A training provider runs robotics courses in its own classrooms and needs small tracked robots, each with an arm and gripper and a camera that can be aimed. Students write the software that drives up to an object on the floor, looks at it, picks it up and carries it away. The provider owns the robots and repairs them between courses, so a broken or worn part must be cheap and must be changed on site with hand tools. The floors are dry tile, wood and short carpet, with ramps and cable covers.

The provider fits its own computer, a Raspberry Pi (holes 58 × 49 mm) or a Jetson Nano (holes 86 × 58 mm), both with 2.75 mm holes and fed with 5 V at up to 3 A. Its chargers take 11.1 V lithium-ion packs with T plugs.

| Need | Target or limit |
|---|---|
| Volume | 2,000 a year |
| Price without computer | at most €450 |
| Size when parked | within 400 × 260 × 250 mm (length, width, height) |
| Mass without computer | at most 2.5 kg |
| Payload | 0.1 kg, gripped on the floor up to 180 mm ahead of the tracks |
| Width of objects | 10 to 50 mm |
| Speed on the level | at least 0.3 m/s, also on a nearly empty battery |
| Ramp | 10 degrees |
| Cable covers passing under the hull | 12 mm high |
| Running time | 1.5 h at 25 W on average |
| Camera's aim | 80 degrees to each side, 60 up, 40 down |
| Repair | tracks, wheels and the drive of any axis changed with hand tools |

## Design

**What the classroom asks of the drive and the arm**

I size for the mass limit: 2.5 kg weighs 24.5 N. Rolling resistance is taken as a fifth of that, 4.9 N, and a 10 degree ramp adds 4.3 N, so each track pulls 4.6 N. On a cable cover one wheel may carry half the weight, 12 N. The payload weighs 0.98 N. x is forward, with its origin under the middle road wheel.

**Decisions**

1. **The tracks aim the arm.** A swivel under the arm would aim the gripper more finely, but costs another 51 g servo and its bearing. The tracks already turn the robot on the spot, so the arm has only shoulder, elbow and gripper. The price is coarser aim sideways.

2. **Both motors at the rear, back to back.** Each gear motor is 59 mm long. Two in line, with 8 mm between them, need 126 mm, so the hull is 130 wide and the robot 233 over its tracks. One motor at each end would allow a narrower hull, but the weight is needed behind. With the arm stretched out and loaded, payload and arm tip the robot about the front road wheel with some 73 kg·mm. The motors (0.314 kg, 147.5 mm behind that wheel) give back 46 and the battery (0.285 kg, 81.5 mm) 23. That is 69; the hull (about 0.27 kg, 67 mm) adds 18, and tracks and electronics are the reserve.

3. **Tracks of separate links.** A one-piece rubber belt grips better, but one tear scraps it. Here any pin can be punched out and one link replaced. There are 68 links a side at 8.2 mm pitch. The 20-tooth sprocket moves the track 164 mm a turn, so 205 rpm gives 0.56 m/s unloaded at 12 V. At 9.6 V, with rolling resistance, about 0.40 m/s is left. The ramp takes 4.6 N × 26.2 mm = 0.12 N m of the motor's rated 0.3.

4. **Unsprung wheels that cannot be clamped tight.** Each side has three road wheels, a top roller and a front idler. A wheel is two discs 18 mm apart, and the links' guide horns run between them. The tube between the bearings' inner rings is 0.8 mm longer than the bare wheel needs, so powder coat and scatter never let the axle nut load the balls. Half the robot's weight on one wheel, 30.4 mm from the wall, bends the axle with 0.37 N m: 122 MPa in an M4 class 8.8 screw, even without its sleeve. The nut's 1.2 N m adds some 170 MPa of pull, about 290 in all against a yield of 640. The idler's axle stands in a slot with 3 mm of travel either way, which tensions the track. The hull's lowest points, the wheel lugs, stand 15.5 mm above the floor.

5. **An arm held on both sides.** Shoulder and elbow use the same servo, rated at 0.5 N m and stalling at 1.5, in the same folded bracket. A driven horn on one side and a free disc on the other carry each fork. At full stretch the payload asks 0.98 N × 0.213 m = 0.21 N m of the shoulder, and the arm's own weight about 0.25 (an estimate). That makes 0.46, close to the rated 0.5.

6. **Fingers that stay parallel.** Simple pivoted fingers, 78 mm from pivot to tip, would each lean 19 degrees at 50 mm opening. Anodised aluminium with a friction of 0.3 holds only up to 17 degrees, so a round object would squirt out. Each finger therefore rides on a crank and an equal link, 30 mm long, and two meshing cranks share one servo. At rated 0.2 N m each finger presses with at least 0.1 / 0.03 = 3.3 N, and friction holds 2 N, twice the payload.

7. **The camera on a deck, not on the arm.** On the gripper it would add to the shoulder's load and look only where the arm points. On a deck 75 mm above the hull it pans and tilts on two 9 g servos. The computer lies under the deck, 20 mm above the expansion board, with 41.8 mm from its board up to the deck; the display, the pan servo and the stop button hang into that space.

8. **Folded sheet, and tools only where numbers pay.** A moulded hull would need a large mould, borne by 2,000 pieces a year. Laser-cut and folded 5052 sheet needs none, and the price aim decides for it. Links are different: 272,000 a year pay for a mould with side cores. The sprocket is two like halves, so one mould serves all four.

9. **Power.** A pack of 11.1 V and 4.4 Ah holds 48.8 Wh. The board makes 7.4 V for the arm and 5 V for computer, camera and small servos. Each arm servo has its own lead and resettable fuse, so no contact in the arm's leads carries more than 2 A. Behind the main fuse a 40 V transistor blocks reversed current: without it, a plug resoldered the wrong way round could burst capacitors or start a fire. With 5 mΩ it loses 0.005 × 11.3² = 0.6 W at the full 11.3 A. The board's circuits are specified; their components and the main switch are still to be chosen and added to the model.

10. **A stop button on the deck.** A stalled shoulder or elbow traps a finger 30 mm from its axis with 1.5 / 0.03 = 50 N, too much to leave to the main switch alone. A red button therefore stands on the deck's right, behind the camera head and clear of the arm. Its contact is normally closed and holds the main switch's transistor on, so a press or a broken lead cuts every drive, with no software between. The drives stay off until the main switch is turned off and on. The button hangs 18 mm below the deck, which leaves 23.8 mm for the computer's sockets.

**Leads across moving joints**

The arm's leads cross shoulder and elbow on their axes. The head's leads hang in a loop under the deck, which pays out 25 mm as the camera pans. Battery and motor leads rise through one grommet behind the board.

**Making**

- Hull, upper arm, battery tray, nose and roller brackets: 5052, 2 mm, laser and press brake. The deck is cut from the same sheet and stays flat. Servo and wrist brackets are 1.5 mm, the camera's yoke and hood 1.2 mm. Inside radii equal the thickness.
- Holes close to bends: drilled after folding.
- Wheel and idler discs, gripper links, cranks: stamped 5052; bearing seats, bores and eyes reamed.
- Gripper base and fingers: laser-cut 5052, with reamed pivots.
- Track links: moulded acetal. Sprocket halves: moulded PA6.
- Track pins: cold-formed steel wire, knurled at one end.
- Axle sleeves, idler sleeves and idler feet: turned 6061. Couplings and crank bush: turned brass. Bearing tubes: turned steel.
- Posts: brass hexagon bar.
- Expansion board: FR4, reflow-soldered, with the T plug soldered in afterwards. Battery pad and buffers: die-cut foam.
- Bought: motors, servos, horns, bearings, camera, display, stop button, battery, standoffs and screws.

**Assembly**

1. Swing the motors into the hull from below; fit couplings and sprockets.
2. Fit standoffs, front posts and roller brackets while the underside is open.
3. Build gripper, forearm and upper arm; set the arm between the nose bracket's cheeks.
4. Strap the battery to its tray and hang it in the hull.
5. Bolt on the ten wheels, close the tracks with their last pins and tension them at the idlers.
6. Fit the board and rear posts, then the deck with its head and stop button.
7. Plug in the leads, the battery last.

**Check against the brief**

- Volume: the processes are chosen for 2,000 a year.
- Price: not costed, nor are the spares, which must be cheap; both need quotes before release. Folded sheet, shared servo brackets and like sprocket halves serve it.
- Size: met, 343 × 233 × 217 mm.
- Mass: to be weighed. The design figure is 1.9 kg; a sum of the pieces comes nearer 2.1. Both are under 2.5.
- Payload and reach: reach met, about 193 mm ahead of the tracks with a 50 mm object and 205 with a narrow one. The payload isn't shown: 0.46 of 0.5 N m leaves 8 per cent on an estimated arm weight. The arm's moment is to be worked out from its weighed pieces, and long holds at full stretch are to be tested for heat; above 0.5 the shoulder needs a stronger servo.
- Objects: met, 0.3 to 61 mm between the fingers.
- Speed: 0.40 m/s by calculation, to be tested.
- Ramp: torque met. Grip needs a friction of 0.18, and bare acetal on tile is to be tested; if it slips, the links need rubber treads.
- Cable covers: met, 15.5 mm clear.
- Running time: met with a new pack, 48.8 / 25 = 1.95 h. 1.5 h takes 37.5 Wh, so a pack worn below 77 per cent must be replaced.
- Camera: met, 90 degrees to each side, 80 up, 45 down.
- Computer: both hole patterns are provided, and the 5 V, 3 A supply is specified.
- Chargers: met, the pack is 11.1 V lithium-ion with a T plug.
- Repair: met with hand tools: a track opens at a pin, a wheel at its axle nut, a drive at its screws. Bearings are glued in, so they are replaced with their disc.

Still open before release:

- The arm has no brakes and sinks when power is cut, onto a trapped finger with up to 0.46 / 0.03 = 15 N. It needs a counter-spring or a brake.
- A stalled shoulder or elbow holds a trapped finger with 50 N until the stop button is pressed. The servos need a torque limit, or the gaps a guard.
- The sprocket overhangs on the gearbox's plain bush, 32.4 mm from the gearbox's face. The bush's load is to be worked out against its maker's limit; above it, the sprocket needs an outer bearing.

Trade-offs that I accept:

- The stop button also cuts a computer that the board feeds.
- Motors and servos are unsealed.
- The idler has no tensioning screw and is set by hand.

design.py (build123d, millimetres) builds the pieces and their assembly, and ends with product, the parts list, where each made piece names the folder of its shop programs. Its other words: bodies: what moves as one, the first standing still; joins: how the copies of a body hold; joints: a tree, each at 0 in the pose drawn; flexible: thin and springy; loops: pins that close a linkage; couples: gears, screws, belts and cables; rolls: how it runs on the floor; cables: drawn only; order: each copy with the way it comes from, and how far; show: about six seconds of the product at work; along: threaded on before the wire is fixed; yearly: how many are made in a year; spec: the ratings, loads, sizes and flows of such a product; drives: what moves each axis; tools: tool points with their payload. Part 1 of 3:

FILE: design.py
"""Tracked teaching robot with a three-axis arm and a pan-tilt camera. x is forward, y left; the origin lies on the floor under the middle road wheel."""

from collections import defaultdict
from functools import cache
from math import acos, atan2, cos, degrees, dist, pi, radians, sin, tan

from build123d import *


# Sheet and holes. Every bend has an inside radius of one thickness.
SHEET, BRACKET_SHEET, HEAD_SHEET = 2, 1.5, 1.2
M2_HOLE, M2_5_HOLE, M3_HOLE, M4_HOLE, CLOSE_HOLE = 2.4, 2.9, 3.4, 4.5, 3.2
THREAD_PITCH = {2: 0.4, 2.5: 0.45, 3: 0.5, 4: 0.7, 12: 0.75}
PIVOT_FIT, LEAD_IN = 3.05, 0.3  # reamed eyes of the gripper's M3 pivots; countersink of a reamed seat
CLINCH_HOLE, CLINCH_SHANK, STUD_HOLE = 4.2, 0.9, 3  # self-clinching nut and stud M3
HEX_AF, SPACER_D = 5, 6  # brass posts and standoffs; round spacers for M3
WASHER, WASHER_M4, WASHER_M4_D = 0.8, 1, 12  # large washers, ISO 7093
CHAMFER, CORNER_R = 0.4, 2  # lead-in on turned pieces; round on the hull's free corners

# Hull
HULL_TOP, HULL_HALF = 79, 65
HULL_REAR, HULL_FRONT = -117, 77.5  # where the flat top ends
NOSE_BEND, NOSE_LENGTH, TAIL_LENGTH = 63, 37.5, 16
NOSE_HALF, NOSE_TIP_HALF, NOSE_CORNER = 58, 35, 15
WALL_REAR, WALL_FRONT, WALL_LOW = -114, 75, 27
WALL_NOSE = [(84, WALL_LOW), (107, 42), (107, 58), (100, 66)]  # round the idler's axle
WALL_TAIL = [(WALL_REAR, 40), (-104, WALL_LOW)]
LUG_LOW, LUG_ROOT, LUG_TIP = 15.5, 30, 17  # lugs for the road wheels
WINDOW_X, WINDOW_SIZE = 42, (24, 34)
VENT_XS, VENT_Y, VENT_SIZE = (-110, -104, -98, 57, 63, 69), 48.5, (17, 3)
SPARE_HOLE_X = 63
GROMMET_X, GROMMET_HOLE, GROMMET_BORE, GROMMET_D, GROMMET_LIP = -95, 25, 19, 31, 2  # passes the battery's and the motors' plugs
TENSION_TRAVEL = 6  # slot for the idler's axle: it takes up 0.09 a link either way

# Wheels
WHEEL_D, IDLER_D = 32, 48
WHEEL_BOLT_R, IDLER_BOLT_R = 7.5, 13
ROAD_PITCH, ROAD_Z = 57.5, 21
ROLLER, SPROCKET, IDLER_Z = (-26, 88), (-90, 54.5), 50
STAND_WIDTH, STAND_TOP, STAND_FOOT, STAND_SCREW = 28, 94, 19, (8, 50.5)  # bracket for the top roller
STAND_SCREWS = [(ROLLER[0] + i * STAND_SCREW[0], k * STAND_SCREW[1]) for k in (-1, 1) for i in (-1, 1)]
WHEEL_SCREW, SPRING_WASHER = 8, (5.5, 0.7)  # M3, with a captive spring washer
WHEEL_GAP, SLEEVE_LENGTH, CAP_LENGTH, SLEEVE_D = 18, 18, 4, 7
BEARING_BORE, BEARING_D, BEARING_W, BEARING_FLANGE_D, BEARING_FLANGE = 4, 8, 3, 9.2, 0.6  # MF84ZZ
BEARING_SEAT = BEARING_D + 0.02  # a bearing slips in by hand up to its flange; retaining compound holds it, and cures once the axle is tight
TUBE_D, TUBE_BORE = 5.5, 4.2  # between the inner rings; the sleeves' ends taper to it, clear of the shields
# The tube is longer than the bare wheel needs, so that the axle's nut never loads the balls. Four faces of powder take 0.24 to 0.48 of the float,
# and the scatter of sheet, spacers and tube up to 0.3; the outboard flange seats, and the inboard one stands off by what is left.
BEARING_FLOAT = 0.8
FOOT_D, FOOT_THICK = 16, 3  # the idler's sleeve bridges the slot on a foot: 12 MPa on the wall, and it stays flat to 2.6 N m
WHEEL_WIDTH = WHEEL_GAP + 2 * (SHEET + BEARING_FLANGE)
TUBE_LENGTH = WHEEL_WIDTH + BEARING_FLOAT - 2 * BEARING_W
TRACK_Y = HULL_HALF + SLEEVE_LENGTH + BEARING_FLOAT + WHEEL_WIDTH / 2

# Track
LINKS, PITCH, TRACK_WIDTH, WEB_WIDTH = 68, 8.2, 42, 34
KNUCKLE_R, BAR_TOP, BAR_WIDTH, WEB = 2, 3, 2, 1.4
KNUCKLE_YS, KNUCKLE_WIDTH, LINK_PLAY = (-12, -4, 4, 12), 4, 0.25
RIB_FROM, RIB_TO, RIB_THICK, RIB_TOP = (0.7, 3.4), (7.5, 1), 0.8, 1.9  # tread ribs in a V, from the eyes to each knuckle
HORN_Y, HORN_TIP, HORN_ROOT, HORN_THICK = 7.2, 6, 2.8, 1.8  # guide horns, between the wheels' discs
# The pin's diamond knurl is 0.25 over its hole, and still 0.1 at the worst scatter of both. It grips in an outer eye, clear of the lug that the sprocket
# works on; the lug's own 3.5 of tight bore lies behind it. A lug bears the stalled motor's 30 N alone, at 10 MPa.
PIN_D, PIN_LENGTH, PIN_CHAMFER, KNURL_D, KNURL_LENGTH = 1.5, 35, 0.3, 1.85, 3
EYE_HOLE, KNUCKLE_HOLE = 1.6, 1.7  # the shank slides through both
EYE_LEAD, KNUCKLE_LEAD = (EYE_HOLE - PIN_D) / 2, (KNUCKLE_HOLE - PIN_D) / 2  # each hole lies inward by the pin's play in it, so that a taut track has the sprocket's pitch
DRAFT, HORN_DRAFT = 1, 4
LINK_RANGE = (-40, 50)  # a link's bend on its pin, outward and inward, when the track is free
DRIVEN_RANGE = [0, 105]  # the turn of the sprocket for which a link lies fully in its teeth
GATE_RELIEF = 0.6  # the web stands back from the next link's middle eye, which bears the gate's vestige

# Sprocket and coupling. The sprocket is two like halves, so that it leaves its mould
TEETH, SPOKES = 20, 10
PITCH_R = PITCH / 2 / sin(pi / TEETH)
TIP_R, SEAT_R, RING_THICK, SPROCKET_HALF = 28, 2.15, 2.5, 20.3
TAPER_R, TOOTH_TAPER = 25, 1  # the teeth thin to their tips on the inner side, and lead in a track that a turn has pushed sideways
DRUM_R, DRUM_WALL, RIM_STEP_R, RIM_STEP = 19.4, 1.8, 21.5, 0.6
HUB_R, HUB_TOP, HUB_BORE, SPOKE_DEPTH, SPOKE_THICK = 11, 18, 12.4, 7, 1.3
HUB_WALL, HUB_FLOOR, HUB_PLAY = 1.6, 8, 0.1
GATE_Y, GATE_NOTCH, GATE_STUB = 5.3, (3.5, 0.5), (2.2, 0.4)  # the clipped sprue's stub lies in one of four notches, and faces a notch of the other half
COLLAR_D, COLLAR_FROM, COLLAR_TO, BARREL_D = 14, 7, 13, 12  # from the gearbox's face
SPIGOT_D, SPIGOT_FLATS, SPIGOT_THREAD, SET_SCREW_AT = 10, 8, 11, 10  # a square: a quarter turn is five teeth, so the halves are in step however they go on
SPIGOT_LENGTH = 2 * HUB_FLOOR - 0.1  # the washer nips the halves and seats on the brass

# Gear motor, size 520 with a 37 mm gearbox
GEARBOX_D, GEARBOX_LENGTH, CAN_D, CAN_LENGTH, ENCODER_LENGTH = 37, 24, 33, 22.5, 12.5
SHAFT_OFF, SHAFT_D, SHAFT_FLAT, SHAFT_LENGTH, FLAT_LENGTH = 7, 6, 5.5, 22, 15.5
BOSS_D, BOSS_HEIGHT, BOSS_HOLE, MOTOR_BOLT_R = 12, 6, 15, 15.5
MOTOR_BOLTS = [(MOTOR_BOLT_R * cos(radians(a)), MOTOR_BOLT_R * sin(radians(a)) - SHAFT_OFF) for a in range(180, 540, 60)]
MOTOR_SCREWS = MOTOR_BOLTS[:4]
MOTOR_SWING = 35  # it is tilted by this to get past the other motor

# Battery and tray
BATTERY_SIZE, BATTERY_X, CELL_R, PAD_THICK = (70, 56, 37), -24, 9, 1.5
TRAY_DROP, STRAP_WIDTH, STRAP_THICK = 40, 16, 1
TRAY_POSTS, TRAY_TONGUE = [(17.5, 0), (-65.5, 15), (-65.5, -15)], 10
TRAY_STOPS, STOP_WIDTH, STOP_HEIGHT = [(1, 15), (1, -15), (-1, 0)], 14, 16  # end and y of the padded tabs that keep the pack off the posts
LIP_HALF, LIP_LENGTH = BATTERY_SIZE[1] / 2 + PAD_THICK, BATTERY_SIZE[0] - 14  # the lips are as high as the tabs, and padded like them: no metal touches the pack
LIP_BUFFERS = [(k * (LIP_LENGTH - STOP_WIDTH) / 2, side) for k in (-1, 1) for side in (-1, 1)]  # x from the pack's middle, and side
TRAY_TOP = HULL_TOP - SHEET - TRAY_DROP

# Board, posts and deck
BOARD_X, BOARD_SIZE, BOARD_CORNER, BOARD_THICK, BOARD_LIFT = -25.5, (110, 108), 3, 1.6, 10
# The computer is sold apart. Either kind lies 20 above the board with its ports to the right, clear of the T plug and the leads: a Raspberry Pi
# on its own studded standoffs in four nuts, a Jetson Nano between the parts of the rear posts and on two standoffs in place of the board's screws.
BOARD_HOLES = [(x, y) for x in (21.5, -64.5) for y in (-29, 29)]  # Jetson Nano, 86 x 58
BOARD_SCREW, BOARD_HOLE = 2.5, 2.7  # the Jetson's holes are 2.75, so every standoff, stud, post and screw on its pattern is M2.5
PI_HOLES, PI_HOLE = [(x, y) for x in (-24, -73) for y in (-26, 32)], 4.2  # Raspberry Pi, 58 x 49; broaching nuts M2.5
COMPUTER_LIFT = 20
BOARD_TOP = HULL_TOP + BOARD_LIFT + BOARD_THICK
T_PLUG_AT, T_PLUG_PITCH, T_PLUG_HOLE = (-66, 45), 6.4, 3
T_PLUG_PLUS = -1  # the side of the blade that lies across: on a Deans T plug, as bought packs and chargers are wired, the bar of the T is plus
SOCKETS = {"right motor": (-12, -50), "left motor": (-8, 50), "shoulder": (3, -50), "elbow": (24.5, -47), "gripper": (22.5, -37.5),
           "pan": (14, -47), "tilt": (14, -51), "camera": (9, -31.5), "display": (12, 39), "stop": (24, -20)}
USB_Y = -6.5  # the camera's way on to the computer: a micro-B socket in the board's front edge, for a plain USB lead; 45 free before it
FRONT_POSTS, REAR_POSTS = [(35.5, -32.5), (35.5, 32.5)], BOARD_HOLES[:2]
POST_LENGTH, POST_SCREW, POST_THREAD, POST_DRILL, STUD_LENGTH = 75, 3, 7, 9, 6
REAR_POST_LENGTH = POST_LENGTH - BOARD_LIFT - COMPUTER_LIFT - 2 * BOARD_THICK
DECK_TOP = HULL_TOP + POST_LENGTH + SHEET
DECK_X, DECK_SIZE, DECK_CORNER = -3, (91, 103), 8
DECK_WINDOW_AT, DECK_WINDOW_SIZE = (-23.5, -5.5), (39, 55)
LEAD_NOTCH = (3.8, 1.6)  # lets the pan servo's lead through beside its case; under its ear
ANTENNA_HOLES, ANTENNA_D = [(-42, -41), (-42, 41)], 6.5  # SMA
STOP_AT, STOP_HOLE, STOP_BARREL, STOP_DEPTH = (-24, -42), 12.2, 15, 20  # behind the head's sweep, beside its leads' loop and above the computer's sockets
DISPLAY_AT, DISPLAY_SIZE, DISPLAY_HOLES, DISPLAY_SLOT, DISPLAY_DROP = (-12, 37), (47, 20), (42, 12), (32, 9), 5

# Bus servo 15 kg cm, in its link's frame: x along the link, z to the bracket's back
SERVO_REAR, SERVO_FRONT, SERVO_HALF, SERVO_SIDE = -11.5, 32.5, 11.5, 17.5
SERVO_SCREW_XS, SERVO_SCREW_Z, SERVO_SEAM_Y, SEAM = (-8.5, 29.8), 9, 12, 0.3
SERVO_LID_R, SERVO_POCKET, SERVO_THREAD = 1, (3.2, 1.2), 7.5  # the two free screws of each lid lie in open corner pockets
SERVO_SOCKETS, SOCKET_DEPTH, SERVO_PLUG = [(29, -1), (17, -1)], 6, (4, 10, 7.5)  # three poles, 2.5 mm, 3 A; the first, which no fork sweeps, is used
PLUG_GRIP = 0.04  # the nylon plug is this much wider than its socket, and holds by friction
SPLINE_D, SPLINE_TEETH = 5.9, 25
HORN_D, HORN_DISC, HORN_HEIGHT, HORN_HUB_D, HORN_BOLT_R, HORN_CHAMFER = 20, 3, 4.6, 9, 7, 0.6
HORN_POCKET, HORN_FLOOR, HORN_SCREW_HEAD = 1.1, 0.8, (5.6, 1)  # the screw's head lies sunk, so it goes in before the fork
IDLE_BOSS_D, IDLE_FLOAT = 4.5, 0.5  # the idle disc slides on its boss under its screw, to enter the fork and suit its width

# Arm
SHOULDER, UPPER_LENGTH = (122, 45.5), 83
UPPER_ANGLE, FORE_ANGLE = 116.5, -20  # from the horizontal, as it stands
FORK_HALF, FORK_R, CHEEK_R = 25, 10.5, 11
ACCESS_HOLE = 6  # as wide as the discs' pockets: a pin through it centres them while their screws go in
HORN_FACE = FORK_HALF - SHEET
CHEEK_FROM, CHEEK_SCREWS, CHEEK_HORN_TURN = 7.5, [(x, y) for x in (-15, 15) for y in (16.5, 30.5)], 20  # down the nose
ARM_SLOT_X, ARM_SLOT_Z, ARM_SLOT_SIZE = 58.5, 3.8, (28, 3.6)
BRACKET_REAR, BRACKET_FRONT, BRACKET_BACK, BRACKET_SIDE = -14, 36.5, 14.5, SERVO_SIDE + 0.15  # room for the bend's scatter and the powder
BRACKET_END_HALF, BRACKET_END_LOW, BRACKET_SIDE_LOW, BRACKET_LUG_R = 14.5, -10.5, 7, 3.5
END_SCREWS, END_HOLE = [(y, z) for y in (-7, 7) for z in (-4.5, 4.5)], 7
STAR_X, STAR_LENGTH, END_STAR_LENGTH, STAR_WIDTH, STAR_SLIT, STAR_HOLES, STAR_HOLE_D = 10, 28, 20, 13, 2, (15, 10), 2.5

# Gripper, in the forearm's frame
WRIST_HALF, WRIST_TOP, WRIST_DROP = 14, 11, 8
BASE_TOP, BASE_REAR, WRIST_SCREWS = -1, 40.7, [(44, -4), (44, 4)]
BASE_WING, BASE_RIGHT, BASE_LEFT, BASE_TONGUE, BASE_ROOT = 10.5, -26, 33, 10, 17
BASE_HOLE = 13  # H7, the pilot of the servo's collar: it sets the cranks' centre distance
MODULE, CRANK_TEETH, BACKLASH = 1, 28, 0.1  # on the full circle
SECTOR_TEETH, SECTOR_FROM = 10, 6  # only the inner side has teeth, from so many pitches off the arm; they lie under the base
CRANK_PIVOT, LINK_PIVOT = (60.5, MODULE * CRANK_TEETH / 2), (79, 5)
CRANK_LENGTH, CRANK_ANGLE, CRANK_ROOT, CRANK_R, CRANK_HUB_R, LINK_R, LINK_WAIST = 30, 21.5, 12, 4, 10.5, 3.6, 4.5
FINGER_THICK, FINGER_LENGTH, FINGER_R, FINGER_NECK, PAD_FROM, PAD_STEP = 6, 50, 3.5, 6.5, 28, 1.1
TIP_HOLE_X, TIP_HOLE, TIP_ROUNDS = 44.5, 2.5, (1.5, 3.5)  # the tip's corners: on the gripping side, on the back
PIVOT_PLAY, CRANK_BORE, BUSH_D, BUSH_PIN_D, BUSH_BORE, CRANK_STUD = 0.1, 5, 8, 4.96, 3.1, 15
KNEE = (LINK_PIVOT[0] - CRANK_PIVOT[0], LINK_PIVOT[1] - CRANK_PIVOT[1])  # from a finger's rear hole to its front one
CRANK_TOP = BASE_TOP - FINGER_THICK - PIVOT_PLAY
BUSH_HEIGHT = BASE_TOP - SHEET - CRANK_TOP - PIVOT_PLAY
GRIP_SERVO = dict(length=40.4, width=20, ears=54.5, up=10, down=28, axis=10.1, collar=12.9, collar_high=1.6)
GRIP_EAR_HOLES, GRIP_LIFT, EAR_THICK = [(x, y) for x in (-34.85, 14.65) for y in (-5, 5)], 8, 2.5  # standard servo, 49.5 x 10
CASE_SCREW, CASE_POCKET, FLOOR_BEVEL = (2, 6, (3.4, 1.3)), (2.6, 1.8), 0.8  # the four screws of its floor, in open corner pockets; only 6 of their length is drawn
CASE_SCREWS = [(GRIP_SERVO["axis"] - GRIP_SERVO["length"] / 2 + i * (GRIP_SERVO["length"] / 2 - 2.2), k * (GRIP_SERVO["width"] / 2 - 2.2)) for i in (-1, 1) for k in (-1, 1)]
CASE_SCREW_SEAT = CASE_POCKET[1] - GRIP_SERVO["down"]

# Camera head, about the pan and tilt axes
MICRO_SERVO = dict(length=23.4, width=12.2, ears=32.3, up=6.5, down=15.9, axis=6.4, collar=11.6, collar_high=4)
MICRO_END = MICRO_SERVO["axis"] - MICRO_SERVO["length"]  # where its lead leaves
MICRO_EAR_HOLES, MICRO_COVER_X, MICRO_COVER_D = [(-19.2, 0), (8.6, 0)], -6.6, 5.6  # micro servo, 27.8 apart
MICRO_SPLINE_D, MICRO_TEETH, MICRO_SPLINE_TOP = 4.8, 21, 13.5
MICRO_HORN_FACE, MICRO_HORN_THICK, MICRO_HUB_D = 13.2, 1.5, 7.2  # from the ears' underside
PAN_X, TILT = 22.5, (38, 192)
PAN_HORN_CROSS = 8.5
PAN_HORN_REACH, PAN_HORN_SCREWS, TILT_HORN_REACH, TILT_HORN_SCREWS = 16, (-12.5, 12.5), 17.5, (11, 15.3)
TILT_SERVO_ANGLE, TILT_HORN_ANGLE = 60, -55
YOKE_HALF, YOKE_REAR, YOKE_FRONT, YOKE_CROWN_R, YOKE_CROWN_UP = 18.5, -13, 12, 9.5, 3
YOKE_FLOOR = DECK_TOP + MICRO_HORN_FACE
TILT_EARS_Y = YOKE_HALF - HEAD_SHEET - MICRO_SERVO["up"]
HOOD_HALF = TILT_EARS_Y + MICRO_HORN_FACE
HOOD_TOP, HOOD_REAR, HOOD_FACE, HOOD_BEVEL, FACE_HALF = 24.5, -17, 20.5, 6.5, 18.5
HOOD_SIDE = [(HOOD_REAR, 9.5), (-9.5, 5.5), (-5, -4), (7, -17), (12.5, -13), (11.5, 0)]
HOOD_NECK = -2.5  # where the side leaves the bevel
CAMERA_BOARD, CAMERA_HOLES, CAMERA_GAP, HOLDER, HOLDER_EARS = 32, 28, 3, 15, 20  # 32 mm board camera, M12 lens
LENS_D, LENS_FRONT, CAMERA_SOCKET = 14, 38, (7.5, -10.5)

# Cable ties
TIE_WIDTH, TIE_THICK, TIE_HEAD = 2.5, 1, (5, 4.7, 3.6)
POST_BUNDLE, RIB_BUNDLE, HEAD_TIE_Z, ARM_TIE_Z = 9, 5.2, 138, 60

# The servos' travel from the pose as drawn; the controller keeps the arm off the camera head, the posts and the floor.
# The elbow folds right back only once the shoulder leans forward. The tilt's travel ends short of the yoke.
# The gripper's fingers all but meet at -22, and stand widest, 61 apart, after 92 of its servo's 150 degrees.
SHOULDER_RANGE, ELBOW_RANGE, GRIP_RANGE, PAN_RANGE, TILT_RANGE = [-5, 220], [-237, 3], [-22, 70], [-90, 90], [-80, 45]
SHOW_RUN, SHOW_STEPS = 45, 45

UP = (Align.CENTER, Align.CENTER, Align.MIN)
DOWN = (Align.CENTER, Align.CENTER, Align.MAX)


def polar(r, angle, about=(0, 0)):
    return about[0] + r * cos(radians(angle)), about[1] + r * sin(radians(angle))


def side_plane(y):
    """A plane across y on which a sketch's coordinates are x and z; it faces -y."""
    return Plane.XZ.offset(-y)


def fold(plane, a, b, angle, thick):
    """The bend along the edge a-b of a sheet that lies on plane, left of that edge; a positive angle folds it up.
    Gives the bend and the flange's plane, whose y leads away from the bend's middle."""
    a, b = plane.from_local_coords(a), plane.from_local_coords(b)
    edge = Plane((a + b) / 2, a - b, plane.z_dir)
    hinge = Axis(edge.origin + edge.z_dir * (2 * thick if angle > 0 else -thick), edge.x_dir * (1 if angle > 0 else -1))
    cut = Face(Wire.make_polygon([a, b, b + plane.z_dir * thick, a + plane.z_dir * thick]))
    turned = lambda v: v.rotate(Axis((0, 0, 0), hinge.direction), abs(angle))
    return Solid.revolve(cut, abs(angle), hinge), Plane(hinge.position + turned(edge.origin - hinge.position), edge.x_dir, turned(edge.z_dir))


def tangent(point, centre, r, way):
    """Where the line from point touches a circle; way 1 leaves the circle on its left."""
    return polar(r, degrees(atan2(point[1] - centre[1], point[0] - centre[0]) + way * acos(r / dist(point, centre))), centre)


def lobe(a, b, centre, r):
    """A face from the edge a-b out round a circle that lies on its left."""
    with BuildSketch(mode=Mode.PRIVATE) as face:
        Polygon(a, b, tangent(b, centre, r, 1), tangent(a, centre, r, -1), align=None)
        with Locations(centre):
            Circle(r)
    return face.sketch


def spline(d, teeth):
    """A servo's serrated shaft."""
    with BuildSketch(mode=Mode.PRIVATE) as face:
        Polygon(*[polar(d / 2 - 0.25 * (k % 2), k * 180 / teeth) for k in range(2 * teeth)], align=None)
    return face.sketch


# ---------------------------------------------------------------- the track's path

def track_pins(idler_x, driven=0):
    """The pins' places, one pitch apart, from under the middle road wheel forward round all wheels, and one more that must meet the first.
    When the robot has driven so many mm, the first pin lies that far back along the path."""
    small = WHEEL_D / 2 + KNUCKLE_R
    wheels = [((ROAD_PITCH, ROAD_Z), small), ((idler_x, IDLER_Z), IDLER_D / 2 + KNUCKLE_R), (ROLLER, small), (SPROCKET, PITCH_R), ((-ROAD_PITCH, ROAD_Z), small)]
    pairs = list(zip(wheels[-1:] + wheels[:-1], wheels))
    normals = [degrees(atan2(b[1] - a[1], b[0] - a[0]) - acos((ra - rb) / dist(a, b))) for (a, ra), (b, rb) in pairs]
    legs = []  # length, and the point at a share of it
    for ((a, ra), (b, rb)), n, after in zip(pairs, normals, normals[1:] + normals[:1]):
        p, q, wrap = polar(ra, n, a), polar(rb, n, b), (after - n) % 360
        legs.append((dist(p, q), lambda f, p=p, q=q: (p[0] + f * (q[0] - p[0]), p[1] + f * (q[1] - p[1]))))
        legs.append((rb * radians(wrap), lambda f, b=b, rb=rb, n=n, wrap=wrap: polar(rb, n + f * wrap, b)))

    def point(run):
        run %= sum(length for length, _ in legs)
        for length, at in legs:
            if run <= length:
                return at(run / length)
            run -= length

    runs = [ROAD_PITCH - driven]
    for _ in range(LINKS):
        run = runs[-1] + PITCH
        for _ in range(5):
            run += PITCH - dist(point(run), point(runs[-1]))
        runs.append(run)
    return [point(run) for run in runs]


def taut_idler(driven=0, x=96):
    """The idler is set in its slot until the last link meets the first. As the track runs, that place varies by 0.02, which the pins' play takes up."""
    for _ in range(8):
        pins = track_pins(x, driven)
        x += (pins[-1][0] - pins[0][0]) / 2
    return x


def link_angles(pins):
    return [degrees(atan2(b[1] - a[1], b[0] - a[0])) for a, b in zip(pins, pins[1:])]


def link_bends(pins):
    """How far each link is bent inward from the one before it."""
    angles = link_angles(pins)
    return [(angles[k] - angles[k - 1] + 180) % 360 - 180 for k in range(LINKS)]


IDLER = (taut_idler(), IDLER_Z)
PINS = track_pins(IDLER[0])
ROAD_WHEELS = [(k * ROAD_PITCH, ROAD_Z) for k in (-1, 0, 1)]
SEATED_PIN = min(PINS)
SPROCKET_TURN = degrees(atan2(SEATED_PIN[1] - SPROCKET[1], SEATED_PIN[0] - SPROCKET[0])) % (360 / TEETH)
DRIVEN_LINK = max(k for k, pin in enumerate(PINS) if abs(dist(pin, SPROCKET) - PITCH_R) < 0.01) - 1  # the last one that has come to lie in the teeth
CHAIN = [(DRIVEN_LINK + k) % LINKS for k in range(LINKS)]  # each link hangs on the one before it

HULL_PLANE = Plane.XY.offset(HULL_TOP - SHEET)
NOSE_FOLD, NOSE_PLANE = fold(HULL_PLANE, (HULL_FRONT, -NOSE_HALF), (HULL_FRONT, NOSE_HALF), -NOSE_BEND, SHEET)
NOSE_FACE = NOSE_PLANE.offset(SHEET)


# ---------------------------------------------------------------- made pieces: hull and running gear

@cache
def make_hull():
    flat_half, wall_top = HULL_HALF - 2 * SHEET, HULL_TOP - 2 * SHEET
    lugs = [(x + dx, z) for x, _ in ROAD_WHEELS for dx, z in ((-LUG_ROOT / 2, WALL_LOW), (-LUG_TIP / 2, LUG_LOW), (LUG_TIP / 2, LUG_LOW), (LUG_ROOT / 2, WALL_LOW))]
    with BuildPart() as hull:
        with BuildSketch(HULL_PLANE):
            with Locations(((HULL_REAR + HULL_FRONT) / 2, 0)):
                Rectangle(HULL_FRONT - HULL_REAR, 2 * NOSE_HALF)
            with Locations(((WALL_REAR + WALL_FRONT) / 2, 0)):
                Rectangle(WALL_FRONT - WALL_REAR, 2 * flat_half)
            with Locations((WINDOW_X, 0)):
                RectangleRounded(*WINDOW_SIZE, 2, mode=Mode.SUBTRACT)
            with Locations(*[(x, y) for x in VENT_XS for y in (-VENT_Y, VENT_Y)]):
                SlotOverall(*VENT_SIZE, rotation=90, mode=Mode.SUBTRACT)
            with Locations((GROMMET_X, 0)):
                Circle(GROMMET_HOLE / 2, mode=Mode.SUBTRACT)
            with Locations(*FRONT_POSTS, *TRAY_POSTS, *STAND_SCREWS, (SPARE_HOLE_X, 0)):
                Circle(M3_HOLE / 2, mode=Mode.SUBTRACT)
            with Locations(*BOARD_HOLES):
                Circle(M2_5_HOLE / 2, mode=Mode.SUBTRACT)
        extrude(amount=SHEET)
        for side in (-1, 1):
            add(fold(HULL_PLANE, *[(x, side * flat_half) for x in (WALL_REAR, WALL_FRONT)[::-side]], -90, SHEET)[0])
            with BuildSketch(side_plane(side * (HULL_HALF - SHEET / 2))) as wall:
                Polygon((WALL_REAR, wall_top), *WALL_TAIL, *lugs, *WALL_NOSE, (WALL_FRONT + SHEET, wall_top), align=None)
                fillet([v for v in wall.vertices() if v.Y < wall_top - 1], CORNER_R)
                with Locations(*ROAD_WHEELS):
                    Circle(M4_HOLE / 2, mode=Mode.SUBTRACT)
                with Locations(IDLER):
                    SlotCenterToCenter(TENSION_TRAVEL, M4_HOLE, mode=Mode.SUBTRACT)
                with Locations(SPROCKET):
                    Circle(BOSS_HOLE / 2, mode=Mode.SUBTRACT)
                    with Locations(*MOTOR_SCREWS):
                        Circle(M3_HOLE / 2, mode=Mode.SUBTRACT)
            extrude(amount=SHEET / 2, both=True)
        add(NOSE_FOLD)
        with BuildSketch(NOSE_PLANE) as nose:
            edge = [(NOSE_HALF, 0), (NOSE_HALF, NOSE_LENGTH - NOSE_CORNER), (NOSE_TIP_HALF, NOSE_LENGTH)]
            Polygon(*edge, *[(-x, y) for x, y in reversed(edge)], align=None)
            fillet([v for v in nose.vertices() if v.Y > 1], CORNER_R)
            with Locations(*CHEEK_SCREWS):
                Circle(M3_HOLE / 2, mode=Mode.SUBTRACT)
        extrude(amount=SHEET)
        bend, tail = fold(HULL_PLANE, (HULL_REAR, NOSE_HALF), (HULL_REAR, -NOSE_HALF), -NOSE_BEND, SHEET)
        add(bend)
        with BuildSketch(tail) as skirt:
            Rectangle(2 * NOSE_HALF, TAIL_LENGTH, align=(Align.CENTER, Align.MIN))
            fillet(skirt.vertices().group_by(Axis.Y)[-1], 5)
        extrude(amount=SHEET)
    return hull.part


@cache
def make_roller_bracket():  # z = 0 on the hull's top, y = 0 flush with its wall
    heel = -2 * SHEET
    with BuildPart() as bracket:
        with BuildSketch() as foot:
            with Locations((0, heel)):
                Rectangle(STAND_WIDTH, STAND_FOOT + heel, align=(Align.CENTER, Align.MAX))
            fillet(foot.vertices().group_by(Axis.Y)[0], 4)
            with Locations(*[(i * STAND_SCREW[0], STAND_SCREW[1] - HULL_HALF) for i in (-1, 1)]):
                Circle(M3_HOLE / 2, mode=Mode.SUBTRACT)
        extrude(amount=SHEET)
        add(fold(Plane.XY, (STAND_WIDTH / 2, heel), (-STAND_WIDTH / 2, heel), 90, SHEET)[0])
        with BuildSketch(side_plane(0)) as upright:
            with Locations((0, -heel)):
                Rectangle(STAND_WIDTH, STAND_TOP - HULL_TOP + heel, align=(Align.CENTER, Align.MIN))
            fillet(upright.vertices().group_by(Axis.Y)[-1], 4)
            with Locations((0, ROLLER[1] - HULL_TOP)):
                Circle(M4_HOLE / 2, mode=Mode.SUBTRACT)
        extrude(amount=SHEET)
    return bracket.part


@cache
def make_battery_tray():
    half, reach = LIP_HALF - SHEET, BATTERY_SIZE[0] / 2 + PAD_THICK - SHEET  # where the bends begin
    with BuildPart() as tray:
        with BuildSketch():
            with Locations((BATTERY_X, 0)):
                RectangleRounded(2 * (reach - SHEET), 2 * (half - SHEET), 1)
                Rectangle(LIP_LENGTH, 2 * half)
                with Locations(*[(end * reach / 2, y) for end, y in TRAY_STOPS]):
                    Rectangle(reach, STOP_WIDTH)
            for x, y in TRAY_POSTS:
                SlotCenterPoint(((x + BATTERY_X) / 2, y), (x, y), TRAY_TONGUE)
            with Locations(*TRAY_POSTS):
                Circle(M3_HOLE / 2, mode=Mode.SUBTRACT)
        extrude(amount=SHEET)
        edges = [[(BATTERY_X + k * side * LIP_LENGTH / 2, side * half) for k in (1, -1)] for side in (-1, 1)]
        edges += [[(BATTERY_X + end * reach, y + k * end * STOP_WIDTH / 2) for k in (-1, 1)] for end, y in TRAY_STOPS]
        for a, b in edges:
            bend, lip = fold(Plane.XY, a, b, 90, SHEET)
            add(bend)
            with BuildSketch(lip) as wall:
                Rectangle(dist(a, b), STOP_HEIGHT, align=(Align.CENTER, Align.MIN))
                fillet(wall.vertices().group_by(Axis.Y)[-1], 3)
            extrude(amount=SHEET)
    return tray.part


@cache
def make_battery_buffer():
    with BuildPart() as buffer:
        with BuildSketch():
            RectangleRounded(STOP_WIDTH, STOP_HEIGHT, 3)
        extrude(amount=PAD_THICK)
    return buffer.part


@cache
def make_battery_pad():
    with BuildPart() as pad:
        with BuildSketch():
            RectangleRounded(BATTERY_SIZE[0] - 10, BATTERY_SIZE[1] - 8, 4)
        extrude(amount=PAD_THICK)
    return pad.part


def disc(d, bolt_r):
    with BuildPart() as plate:
        with BuildSketch():
            Circle(d / 2)
            with PolarLocations(bolt_r, 3):
                Circle(CLOSE_HOLE / 2, mode=Mode.SUBTRACT)
        extrude(amount=SHEET)
        with Locations((0, 0, SHEET)):
            CounterSinkHole(BEARING_SEAT / 2, BEARING_SEAT / 2 + LEAD_IN, counter_sink_angle=90)  # seat of an MF84 bearing
    return plate.part


@cache
def make_wheel_disc():
    return disc(WHEEL_D, WHEEL_BOLT_R)


@cache
def make_idler_disc():
    return disc(IDLER_D, IDLER_BOLT_R)


@cache
def make_bearing_tube():
    with BuildPart() as tube:
        Cylinder(TUBE_D / 2, TUBE_LENGTH, align=UP)
        Cylinder(TUBE_BORE / 2, TUBE_LENGTH, align=UP, mode=Mode.SUBTRACT)
    return tube.part


SLEEVE_NOSE = (SLEEVE_D - TUBE_D) / 2


def bearing_sleeve(length):
    """z = 0 on the bearing's inner ring."""
    with BuildPart() as sleeve:
        Cylinder(SLEEVE_D / 2, length, align=UP)
        chamfer(sleeve.edges().group_by(Axis.Z)[0], SLEEVE_NOSE)
        Cylinder(TUBE_BORE / 2, length, align=UP, mode=Mode.SUBTRACT)
    return sleeve.part


@cache
def make_axle_sleeve():
    return bearing_sleeve(SLEEVE_LENGTH)


@cache
def make_idler_foot():
    with BuildPart() as foot:
        add(bearing_sleeve(SLEEVE_LENGTH))
        with BuildSketch(Plane.XY.offset(SLEEVE_LENGTH)):
            Circle(FOOT_D / 2)
            Circle(TUBE_BORE / 2, mode=Mode.SUBTRACT)
        extrude(amount=-FOOT_THICK)
    return foot.part


@cache
def make_idler_sleeve():
    return bearing_sleeve(CAP_LENGTH)


@cache
def link_body():
    """A track link before its pin holes: five eyes at x = 0, four knuckles at x = PITCH, and z points to the ground.
    Eyes and knuckles together carry one cross bar over each pin."""
    half, web_half, clear = TRACK_WIDTH / 2, WEB_WIDTH / 2, KNUCKLE_R + LINK_PLAY
    walls = [-web_half, *[y + k * (KNUCKLE_WIDTH / 2 + LINK_PLAY) for y in KNUCKLE_YS for k in (-1, 1)], web_half]
    lanes = [(0, clear + 1, y0, y1) for y0, y1 in zip(walls[::2], walls[1::2])] + [(PITCH, clear, y - KNUCKLE_WIDTH / 2, y + KNUCKLE_WIDTH / 2) for y in KNUCKLE_YS]
    with BuildPart() as link:
        with Locations((PITCH / 2, 0, 0)):
            Box(PITCH - 2 * clear, WEB_WIDTH, WEB)
        with Locations((PITCH - clear, 0, 0)):
            Box(2 * GATE_RELIEF, 2 * min(map(abs, KNUCKLE_YS)) - KNUCKLE_WIDTH, WEB, mode=Mode.SUBTRACT)
        for x, root, y0, y1 in lanes:
            with BuildSketch(side_plane(y1)):
                with Locations((x, 0)):
                    Circle(KNUCKLE_R)
                    Rectangle(BAR_WIDTH, BAR_TOP, align=(Align.CENTER, Align.MIN))
                corners = [(x, -KNUCKLE_R), (root, -WEB / 2), (root, WEB / 2), (x, KNUCKLE_R)]
                Polygon(*(corners if root > x else reversed(corners)), align=None)
            extrude(amount=y1 - y0)
        for side in (-1, 1):  # the lugs that the sprocket drives; the bar runs out on them
            with BuildSketch(side_plane(side * web_half)):
                Circle(KNUCKLE_R)
            extrude(amount=-side * (half - web_half))
            with BuildSketch(Plane.YZ):
                Polygon(*[(side * y, z) for y, z in ((web_half, 0), (half, 0), (half, KNUCKLE_R), (web_half, BAR_TOP))[::side]], align=None)
            extrude(amount=BAR_WIDTH / 2, both=True)
        with BuildSketch():
            for y in KNUCKLE_YS:
                for k in (-1, 1):
                    ends = [(x, y + k * aside) for x, aside in (RIB_FROM, RIB_TO)]
                    Polygon(*[(x, v - RIB_THICK / 2) for x, v in ends], *[(x, v + RIB_THICK / 2) for x, v in reversed(ends)], align=None)
        extrude(amount=RIB_TOP, taper=HORN_DRAFT)
        with BuildSketch(Plane.XY.offset(-WEB / 2)):  # guide horns
            with Locations((PITCH / 2, -HORN_Y), (PITCH / 2, HORN_Y)):
                Rectangle(HORN_ROOT, HORN_THICK)
        extrude(amount=WEB / 2 - HORN_TIP, taper=HORN_DRAFT)
    return link.part


def pin_holes():
    """Through one link's lugs and eyes, and through its knuckles."""
    with BuildSketch(mode=Mode.PRIVATE) as holes:
        with Locations((EYE_LEAD, 0)):
            Circle(EYE_HOLE / 2)
        with Locations((PITCH - KNUCKLE_LEAD, 0)):
            Circle(KNUCKLE_HOLE / 2)
    return holes.sketch


@cache
def make_track_link():
    with BuildPart() as link:
        add(link_body())
        extrude(side_plane(0) * pin_holes(), amount=TRACK_WIDTH, both=True, mode=Mode.SUBTRACT)
    return link.part


PIN_END = PIN_LENGTH / 2
KNURL_FROM = PIN_END - KNURL_LENGTH
PIN_PROFILE = [(0, -PIN_END), (PIN_D / 2 - PIN_CHAMFER, -PIN_END), (PIN_D / 2, PIN_CHAMFER - PIN_END), (PIN_D / 2, KNURL_FROM - PIN_CHAMFER),
               (KNURL_D / 2, KNURL_FROM), (KNURL_D / 2, PIN_END), (0, PIN_END)]


@cache
def make_track_pin():
    """The knurled end, drawn at its crests, goes in last, and a stepped punch sets its depth; a punch on the other end frees it in 6.5 mm."""
    with BuildPart() as pin:
        with BuildSketch(Plane.XZ):
            Polygon(*PIN_PROFILE, align=None)
        revolve(axis=Axis.Z)
    return pin.part


@cache
def make_sprocket_half():
    """z = 0 where the two halves meet."""
    lean, ring = tan(radians(DRAFT)), SPROCKET_HALF - RING_THICK
    bore, boss, inner = HUB_BORE / 2, SPIGOT_D / 2 + HUB_WALL, DRUM_R - DRUM_WALL
    skirt, step, rise = HUB_TOP - SPOKE_DEPTH, HUB_FLOOR - HUB_WALL, (HUB_TOP - HUB_FLOOR) * lean
    with BuildPart() as half:
        with BuildSketch(Plane.XY.offset(ring)):
            Circle(TIP_R)
            with PolarLocations(PITCH_R, TEETH):
                Circle(SEAT_R, mode=Mode.SUBTRACT)
                flank = [polar(SEAT_R, 120), polar(4, 30, polar(SEAT_R, 120))]
                Polygon(*[(x, -y) for x, y in flank], *reversed(flank), align=None, mode=Mode.SUBTRACT)
            Circle(RIM_STEP_R, mode=Mode.SUBTRACT)
        extrude(amount=RING_THICK)
        with BuildSketch(Plane.XZ):
            Polygon((TAPER_R, ring), (TIP_R, ring), (TIP_R, ring + TOOTH_TAPER), align=None)
        revolve(axis=Axis.Z, mode=Mode.SUBTRACT)
        with BuildSketch(Plane.XZ) as section:
            Polygon((inner + skirt * lean, 0), (DRUM_R, 0), (DRUM_R + ring * lean, ring), (RIM_STEP_R, ring), (RIM_STEP_R, SPROCKET_HALF - RIM_STEP),
                    (inner + skirt * lean, SPROCKET_HALF - RIM_STEP), (inner, skirt), align=None)  # drum
            Polygon((0, 0), (boss, 0), (boss + step * lean, step), (bore + HUB_WALL, step), (bore + HUB_WALL + rise, HUB_TOP - HUB_WALL), (HUB_R - HUB_WALL, HUB_TOP - HUB_WALL),
                    (HUB_R - HUB_WALL + SPOKE_DEPTH * lean, skirt), (HUB_R + SPOKE_DEPTH * lean, skirt), (HUB_R, HUB_TOP), (bore + rise, HUB_TOP),
                    (bore, HUB_FLOOR), (0, HUB_FLOOR), align=None)  # hub, cored from inside
            fillet([v for v in section.vertices() if round(v.Y, 1) in (step, HUB_TOP - HUB_WALL) or v.Y == ring and v.X < RIM_STEP_R], 0.5)
        revolve(axis=Axis.Z)
        with BuildSketch(Plane.XY.offset(skirt)):
            with PolarLocations((HUB_R + DRUM_R - DRUM_WALL) / 2, SPOKES):
                Rectangle(DRUM_R - HUB_R, SPOKE_THICK + 2 * SPOKE_DEPTH * lean)
        extrude(amount=SPOKE_DEPTH, taper=DRAFT)
        with BuildSketch():  # takes the coupling's square
            Circle((SPIGOT_D + HUB_PLAY) / 2)
            Rectangle(SPIGOT_FLATS + HUB_PLAY, SPIGOT_FLATS + HUB_PLAY, mode=Mode.INTERSECT)
        extrude(amount=HUB_FLOOR, mode=Mode.SUBTRACT)
        with PolarLocations(0, 2, angular_range=180):
            Box(GATE_NOTCH[0], 2 * HUB_R, GATE_NOTCH[1], align=UP, mode=Mode.SUBTRACT)
        with Locations((0, GATE_Y, GATE_NOTCH[1])):
            Cylinder(GATE_STUB[0] / 2, GATE_STUB[1], align=DOWN)
    return half.part


COUPLING_SHOULDER = TRACK_Y - HUB_FLOOR - HULL_HALF + SHEET
COUPLING_END = COUPLING_SHOULDER + SPIGOT_LENGTH
COUPLING_BORE_END = SHAFT_LENGTH + 1.5


@cache
def make_coupling():  # z = 0 on the gearbox's face
    with BuildPart() as coupling:
        for d, z0, z1 in ((COLLAR_D, COLLAR_FROM, COLLAR_TO), (BARREL_D, COLLAR_TO, COUPLING_SHOULDER), (SPIGOT_D, COUPLING_SHOULDER, COUPLING_END)):
            with Locations((0, 0, z0)):
                Cylinder(d / 2, z1 - z0, align=UP)
        ends = coupling.edges().filter_by(GeomType.CIRCLE).group_by(Axis.Z)
        chamfer(ends[0] + ends[-1], CHAMFER)
        with Locations((0, 0, COUPLING_SHOULDER)), PolarLocations((SPIGOT_FLATS + SPIGOT_D) / 2, 4):
            Box(SPIGOT_D, 2 * SPIGOT_D, SPIGOT_LENGTH, align=UP, mode=Mode.SUBTRACT)
        Cylinder(SHAFT_D / 2, COUPLING_BORE_END, align=UP, mode=Mode.SUBTRACT)  # H7 for the 6 mm D shaft
        with Locations((0, 0, COUPLING_BORE_END)):
            Cone(SHAFT_D / 2, 0, SHAFT_D / 2 / tan(radians(59)), align=UP, mode=Mode.SUBTRACT)  # the drill's point
        Cylinder(1.65, COUPLING_END, align=UP, mode=Mode.SUBTRACT)
        with Locations((0, 0, COUPLING_END)):
            Cylinder(2, SPIGOT_THREAD, align=DOWN, mode=Mode.SUBTRACT)  # M4
        with Locations(Location((0, 0, SET_SCREW_AT), (-90, 0, 0))):
            Cylinder(1.5, COLLAR_D, align=UP, mode=Mode.SUBTRACT)  # M3
    return coupling.part


# ---------------------------------------------------------------- made pieces: board, posts and deck

@cache
def make_board():
    with BuildPart() as board:
        with BuildSketch():
            with Locations((BOARD_X, 0)):
                RectangleRounded(*BOARD_SIZE, BOARD_CORNER)
            with Locations(*BOARD_HOLES):
                Circle(BOARD_HOLE / 2, mode=Mode.SUBTRACT)
            with Locations(*PI_HOLES):
                Circle(PI_HOLE / 2, mode=Mode.SUBTRACT)
            with Locations(T_PLUG_AT), GridLocations(0, T_PLUG_PITCH, 1, 2):
                Circle(T_PLUG_HOLE / 2, mode=Mode.SUBTRACT)
        extrude(amount=BOARD_THICK)
    return board.part


def post(length, d):
    with BuildPart() as bar:
        with BuildSketch():
            RegularPolygon(HEX_AF / 2, 6, major_radius=False)
        extrude(amount=length)
        with Locations(Plane.XY.offset(length), Plane(origin=(0, 0, 0), z_dir=(0, 0, -1))):
            Cylinder(d / 2, POST_THREAD, align=DOWN, mode=Mode.SUBTRACT)
            Cylinder((d - THREAD_PITCH[d]) / 2, POST_DRILL, align=DOWN, mode=Mode.SUBTRACT)
    return bar.part


@cache
def make_front_post():
    return post(POST_LENGTH, POST_SCREW)


@cache
def make_rear_post():
    return post(REAR_POST_LENGTH, BOARD_SCREW)


PAN_SERVO = Location((PAN_X, 0, 0), (0, 0, 90))  # on the deck
PAN_SCREWS = [(PAN_X, x) for x, _ in MICRO_EAR_HOLES]
DISPLAY_SCREWS = [(DISPLAY_AT[0] + i * DISPLAY_HOLES[0] / 2, DISPLAY_AT[1] + k * DISPLAY_HOLES[1] / 2) for i in (-1, 1) for k in (-1, 1)]

@cache
def make_deck():
    wide, long = MICRO_SERVO["width"] + 0.5, MICRO_SERVO["length"] + 0.3
    with BuildPart() as deck:
        with BuildSketch():
            with Locations((DECK_X, 0)):
                RectangleRounded(*DECK_SIZE, DECK_CORNER)
            with Locations(DECK_WINDOW_AT):
                RectangleRounded(*DECK_WINDOW_SIZE, 2, mode=Mode.SUBTRACT)
            with Locations(DISPLAY_AT):
                RectangleRounded(*DISPLAY_SLOT, 1, mode=Mode.SUBTRACT)
            with Locations((PAN_X, MICRO_SERVO["axis"] - MICRO_SERVO["length"] / 2)):
                Rectangle(wide, long, mode=Mode.SUBTRACT)
                with Locations((-wide / 2, -long / 2)):
                    Rectangle(*LEAD_NOTCH, align=(Align.MIN, Align.MAX), mode=Mode.SUBTRACT)
            for d, spots in ((M3_HOLE, FRONT_POSTS), (M2_5_HOLE, REAR_POSTS), (ANTENNA_D, ANTENNA_HOLES), (M2_HOLE, DISPLAY_SCREWS), (2, PAN_SCREWS), (STOP_HOLE, [STOP_AT])):
                with Locations(*spots):
                    Circle(d / 2, mode=Mode.SUBTRACT)
        extrude(amount=SHEET)
    return deck.part


# ---------------------------------------------------------------- made pieces: arm

@cache
def make_nose_bracket():
    """In the frame of the nose's face: y runs down the slope."""
    half, axis = FORK_HALF - 2 * SHEET, NOSE_FACE.to_local_coords(Vector(SHOULDER[0], 0, SHOULDER[1]))
    with BuildPart() as bracket:
        with BuildSketch():
            with Locations((0, CHEEK_FROM)):
                Rectangle(2 * half, NOSE_LENGTH - CHEEK_FROM, align=(Align.CENTER, Align.MIN))
            with Locations(*CHEEK_SCREWS):
                Circle(M3_HOLE / 2, mode=Mode.SUBTRACT)
        extrude(amount=SHEET)
        for side in (-1, 1):
            add(fold(Plane.XY, *[(side * half, y) for y in (CHEEK_FROM, NOSE_LENGTH)[::side]], 90, SHEET)[0])
            with BuildSketch(Plane.YZ.offset(side * (FORK_HALF - SHEET / 2))):
                add(lobe((CHEEK_FROM, 2 * SHEET), (NOSE_LENGTH, 2 * SHEET), (axis.Y, axis.Z), CHEEK_R))
                with Locations((axis.Y, axis.Z)):
                    Circle(ACCESS_HOLE / 2, mode=Mode.SUBTRACT)
                    with PolarLocations(HORN_BOLT_R, 4, NOSE_BEND - CHEEK_HORN_TURN):
                        Circle(CLOSE_HOLE / 2, mode=Mode.SUBTRACT)
            extrude(amount=SHEET / 2, both=True)
    return bracket.part


def star(length):
    """A window of four points, the long ones along x."""
    square = STAR_WIDTH - STAR_SLIT
    with BuildSketch(mode=Mode.PRIVATE) as face:
        Rectangle(square, square)
        with GridLocations(square, square, 2, 2):
            Circle(STAR_WIDTH / 2 - STAR_SLIT, mode=Mode.SUBTRACT)
        SlotOverall(length, STAR_SLIT)
        SlotOverall(STAR_WIDTH, STAR_SLIT, rotation=90)
    return face.sketch


@cache
def make_servo_bracket():
    t = BRACKET_SHEET
    back, shoulder = Plane.XY.offset(BRACKET_BACK - t), BRACKET_BACK - 2 * t
    rear, front, half = BRACKET_REAR + 2 * t, BRACKET_FRONT - 2 * t, BRACKET_SIDE - t
    lugs = (SERVO_SCREW_XS[0] - BRACKET_LUG_R + 1, SERVO_SCREW_XS[1] + BRACKET_LUG_R - 1)
    with BuildPart() as bracket:
        with BuildSketch(back):
            with Locations(((rear + front) / 2, 0)):
                Rectangle(front - rear, 2 * BRACKET_END_HALF)
            with Locations((sum(lugs) / 2, 0)):
                Rectangle(lugs[1] - lugs[0], 2 * half)
            with Locations((STAR_X, 0)):
                add(star(STAR_LENGTH), mode=Mode.SUBTRACT)
                with GridLocations(*STAR_HOLES, 2, 2):
                    Circle(STAR_HOLE_D / 2, mode=Mode.SUBTRACT)
        extrude(amount=t)
        for side, x in ((-1, rear), (1, front)):
            add(fold(back, *[(u, side * half) for u in lugs[::-side]], -90, t)[0])
            with BuildSketch(side_plane(side * (BRACKET_SIDE + t / 2))):
                with Locations((sum(lugs) / 2, shoulder)):
                    Rectangle(lugs[1] - lugs[0], shoulder - BRACKET_SIDE_LOW, align=(Align.CENTER, Align.MAX))
                with Locations(*[(u, BRACKET_SIDE_LOW) for u in SERVO_SCREW_XS]):
                    Circle(BRACKET_LUG_R - 1)
                with Locations(*[(u, SERVO_SCREW_Z) for u in SERVO_SCREW_XS]):
                    Circle(1.1, mode=Mode.SUBTRACT)
            extrude(amount=t / 2, both=True)
            add(fold(back, (x, -side * BRACKET_END_HALF), (x, side * BRACKET_END_HALF), -90, t)[0])
            with BuildSketch(Plane.YZ.offset(x + side * 1.5 * t)) as end:
                with Locations((0, shoulder)):
                    Rectangle(2 * BRACKET_END_HALF, shoulder - BRACKET_END_LOW, align=(Align.CENTER, Align.MAX))
                fillet(end.vertices().group_by(Axis.Y)[0], 3)
                if side > 0:
                    Circle(END_HOLE / 2, mode=Mode.SUBTRACT)
                    with Locations(*END_SCREWS):
                        Circle(CLINCH_HOLE / 2, mode=Mode.SUBTRACT)
                else:
                    add(star(END_STAR_LENGTH), mode=Mode.SUBTRACT)
            extrude(amount=t / 2, both=True)
    return bracket.part


@cache
def make_upper_arm():
    foot, half, root = Plane.YZ.offset(BRACKET_FRONT), FORK_HALF - 2 * SHEET, BRACKET_FRONT + 2 * SHEET
    with BuildPart() as arm:
        with BuildSketch(foot):
            Rectangle(2 * half, 2 * FORK_R)
            Circle(END_HOLE / 2, mode=Mode.SUBTRACT)
            with Locations(*END_SCREWS):
                Circle(M3_HOLE / 2, mode=Mode.SUBTRACT)
        extrude(amount=SHEET)
        for side in (-1, 1):
            add(fold(foot, (side * half, -side * FORK_R), (side * half, side * FORK_R), 90, SHEET)[0])
            with BuildSketch(side_plane(side * (FORK_HALF - SHEET / 2))):
                with Locations((root, 0)):
                    Rectangle(UPPER_LENGTH - root, 2 * FORK_R, align=(Align.MIN, Align.CENTER))
                with Locations((UPPER_LENGTH, 0)):
                    Circle(FORK_R)
                    Circle(ACCESS_HOLE / 2, mode=Mode.SUBTRACT)
                    with PolarLocations(HORN_BOLT_R, 4):
                        Circle(CLOSE_HOLE / 2, mode=Mode.SUBTRACT)
                with Locations((ARM_SLOT_X, -ARM_SLOT_Z), (ARM_SLOT_X, ARM_SLOT_Z)):
                    RectangleRounded(*ARM_SLOT_SIZE, 1.2, mode=Mode.SUBTRACT)
            extrude(amount=SHEET / 2, both=True)
    return arm.part


SHELF_TOP = BASE_TOP - SHEET - WRIST_DROP


@cache
def make_wrist_bracket():
    t = BRACKET_SHEET
    back, low = Plane.YZ.offset(BRACKET_FRONT), SHELF_TOP + t
    with BuildPart() as bracket:
        with BuildSketch(back) as plate:
            with Locations((0, low)):
                Rectangle(2 * WRIST_HALF, WRIST_TOP - low, align=(Align.CENTER, Align.MIN))
            fillet(plate.vertices().group_by(Axis.Y)[-1], 5)
            with Locations(*END_SCREWS):
                Circle(M3_HOLE / 2, mode=Mode.SUBTRACT)
        extrude(amount=t)
        add(fold(back, (-WRIST_HALF, low), (WRIST_HALF, low), 90, t)[0])
        with BuildSketch(Plane.XY.offset(SHELF_TOP - t)) as shelf:
            with Locations((BRACKET_FRONT + 2 * t, 0)):
                Rectangle(9.5, 2 * WRIST_HALF, align=(Align.MIN, Align.CENTER))
            fillet(shelf.vertices().group_by(Axis.X)[-1], 4)
            with Locations(*WRIST_SCREWS):
                Circle(M3_HOLE / 2, mode=Mode.SUBTRACT)
        extrude(amount=t)
    return bracket.part


GRIP_POSTS = [(CRANK_PIVOT[0] + y, CRANK_PIVOT[1] + x) for x, y in GRIP_EAR_HOLES]


@cache
def make_gripper_base():
    rear, front, nose = CRANK_PIVOT[0] - BASE_WING, CRANK_PIVOT[0] + BASE_WING, LINK_PIVOT[0] + 4.5
    edge = lambda k, wing: [(BASE_REAR, k * BASE_TONGUE), (rear, k * BASE_ROOT), (rear, wing), (front, wing), (front, k * (BASE_TONGUE + 6)), (nose, k * (BASE_TONGUE - 2))]
    with BuildPart() as base:
        with BuildSketch() as plate:
            Polygon(*edge(-1, BASE_RIGHT), *reversed(edge(1, BASE_LEFT)), align=None)
            fillet(plate.vertices(), 3)
            for d, spots in ((BASE_HOLE, [CRANK_PIVOT]), (M3_HOLE, WRIST_SCREWS + GRIP_POSTS), (PIVOT_FIT, [LINK_PIVOT, (LINK_PIVOT[0], -LINK_PIVOT[1])]), (STUD_HOLE, [(CRANK_PIVOT[0], -CRANK_PIVOT[1])])):
                with Locations(*spots):
                    Circle(d / 2, mode=Mode.SUBTRACT)
        extrude(amount=SHEET)
    return base.part


CRANK_ROOT_R, CRANK_TIP_R = MODULE * (CRANK_TEETH / 2 - 1.25), MODULE * (CRANK_TEETH / 2 + 1)
TOOTH_ANGLE = 360 / CRANK_TEETH


def tooth_point(r, angle, way):
    """On the involute flank of the tooth at angle, 20 degrees of pressure."""
    pitch_r = MODULE * CRANK_TEETH / 2
    base_r, involute = pitch_r * cos(radians(20)), lambda a: tan(a) - a
    half = (pi * MODULE / 2 - BACKLASH) / 2 / pitch_r + involute(radians(20)) - involute(acos(min(base_r / r, 1)))
    return polar(r, angle + way * degrees(half))


def crank_plate(side, first):
    """A crank on that side, its arm along x. Its toothed sector faces the other crank, and begins first pitches off the arm."""
    base_r = MODULE * CRANK_TEETH / 2 * cos(radians(20))
    angles = [-side * (first + k) * TOOTH_ANGLE for k in range(SECTOR_TEETH)]
    with BuildPart() as crank:
        with BuildSketch():
            Circle(CRANK_ROOT_R)
            flanks = [polar(2 * CRANK_ROOT_R, angle) for angle in (angles[0] + side * TOOTH_ANGLE / 2, angles[SECTOR_TEETH // 2], angles[-1] - side * TOOTH_ANGLE / 2)]
            Polygon((0, 0), *flanks[::-side], align=None, mode=Mode.INTERSECT)
            Circle(CRANK_HUB_R)
            add(lobe((0, CRANK_ROOT / 2), (0, -CRANK_ROOT / 2), (CRANK_LENGTH, 0), CRANK_R))
            for angle in angles:
                with BuildLine():
                    for way in (-1, 1):
                        Line(tooth_point(CRANK_ROOT_R - 1, angle, way), tooth_point(base_r, angle, way))
                        ThreePointArc(*[tooth_point(r, angle, way) for r in (base_r, (2 * base_r + CRANK_TIP_R) / 3, CRANK_TIP_R)])
                    for r in (CRANK_ROOT_R - 1, CRANK_TIP_R):
                        Line(tooth_point(r, angle, -1), tooth_point(r, angle, 1))
                make_face()
            Circle(CRANK_BORE / 2, mode=Mode.SUBTRACT)  # H7
            with Locations((CRANK_LENGTH, 0)):
                Circle(PIVOT_FIT / 2, mode=Mode.SUBTRACT)
        extrude(amount=SHEET)
    return crank.part


@cache
def make_crank():
    with BuildPart() as crank:
        add(crank_plate(1, SECTOR_FROM))
        with PolarLocations(HORN_BOLT_R, 4, 45):
            Hole(CLOSE_HOLE / 2)
    return crank.part


@cache
def make_idle_crank():
    """Its teeth stand half a pitch from the driven crank's."""
    return crank_plate(-1, SECTOR_FROM - 0.5)


@cache
def make_gripper_link():
    with BuildPart() as link:
        with BuildSketch() as bar:
            Rectangle(CRANK_LENGTH, LINK_WAIST, align=(Align.MIN, Align.CENTER))
            with Locations((0, 0), (CRANK_LENGTH, 0)):
                Circle(LINK_R)
            fillet([v for v in bar.vertices() if abs(abs(v.Y) - LINK_WAIST / 2) < 1e-6], 4)
            with Locations((0, 0), (CRANK_LENGTH, 0)):
                Circle(PIVOT_FIT / 2, mode=Mode.SUBTRACT)
        extrude(amount=SHEET)
    return link.part


@cache
def make_finger():
    inner = KNEE[1] - FINGER_R
    pad, back = inner - PAD_STEP, inner + FINGER_NECK
    with BuildPart() as finger:
        with BuildSketch() as plate:
            Polygon((KNEE[0], inner), (PAD_FROM - PAD_STEP, inner), (PAD_FROM, pad), (FINGER_LENGTH, pad), (FINGER_LENGTH, back), (KNEE[0], back), align=None)
            for y, r in zip((pad, back), TIP_ROUNDS):
                fillet(plate.vertices().sort_by_distance((FINGER_LENGTH, y, 0))[0], r)
            SlotCenterPoint((KNEE[0] / 2, KNEE[1] / 2), KNEE, 2 * FINGER_R)
            with Locations((0, 0), KNEE):
                Circle(PIVOT_FIT / 2, mode=Mode.SUBTRACT)
            with Locations((TIP_HOLE_X, (pad + back) / 2)):
                Circle(TIP_HOLE / 2, mode=Mode.SUBTRACT)
        extrude(amount=FINGER_THICK)
    return finger.part


BUSH_LENGTH = BUSH_HEIGHT + SHEET + 2 * PIVOT_PLAY


@cache
def make_crank_bush():  # the idle crank turns on it
    with BuildPart() as bush:
        Cylinder(BUSH_D / 2, BUSH_HEIGHT, align=UP)
        Cylinder(BUSH_PIN_D / 2, BUSH_LENGTH, align=UP)
        chamfer(bush.edges().filter_by(GeomType.CIRCLE).group_by(Axis.Z)[-1], CHAMFER)
        Cylinder(BUSH_BORE / 2, BUSH_LENGTH, align=UP, mode=Mode.SUBTRACT)
    return bush.part


# ---------------------------------------------------------------- made pieces: camera head

YOKE_AXIS = (TILT[0] - PAN_X, TILT[1] - YOKE_FLOOR)
YOKE_SCREWS = [polar(x, TILT_SERVO_ANGLE, YOKE_AXIS) for x, _ in MICRO_EAR_HOLES]
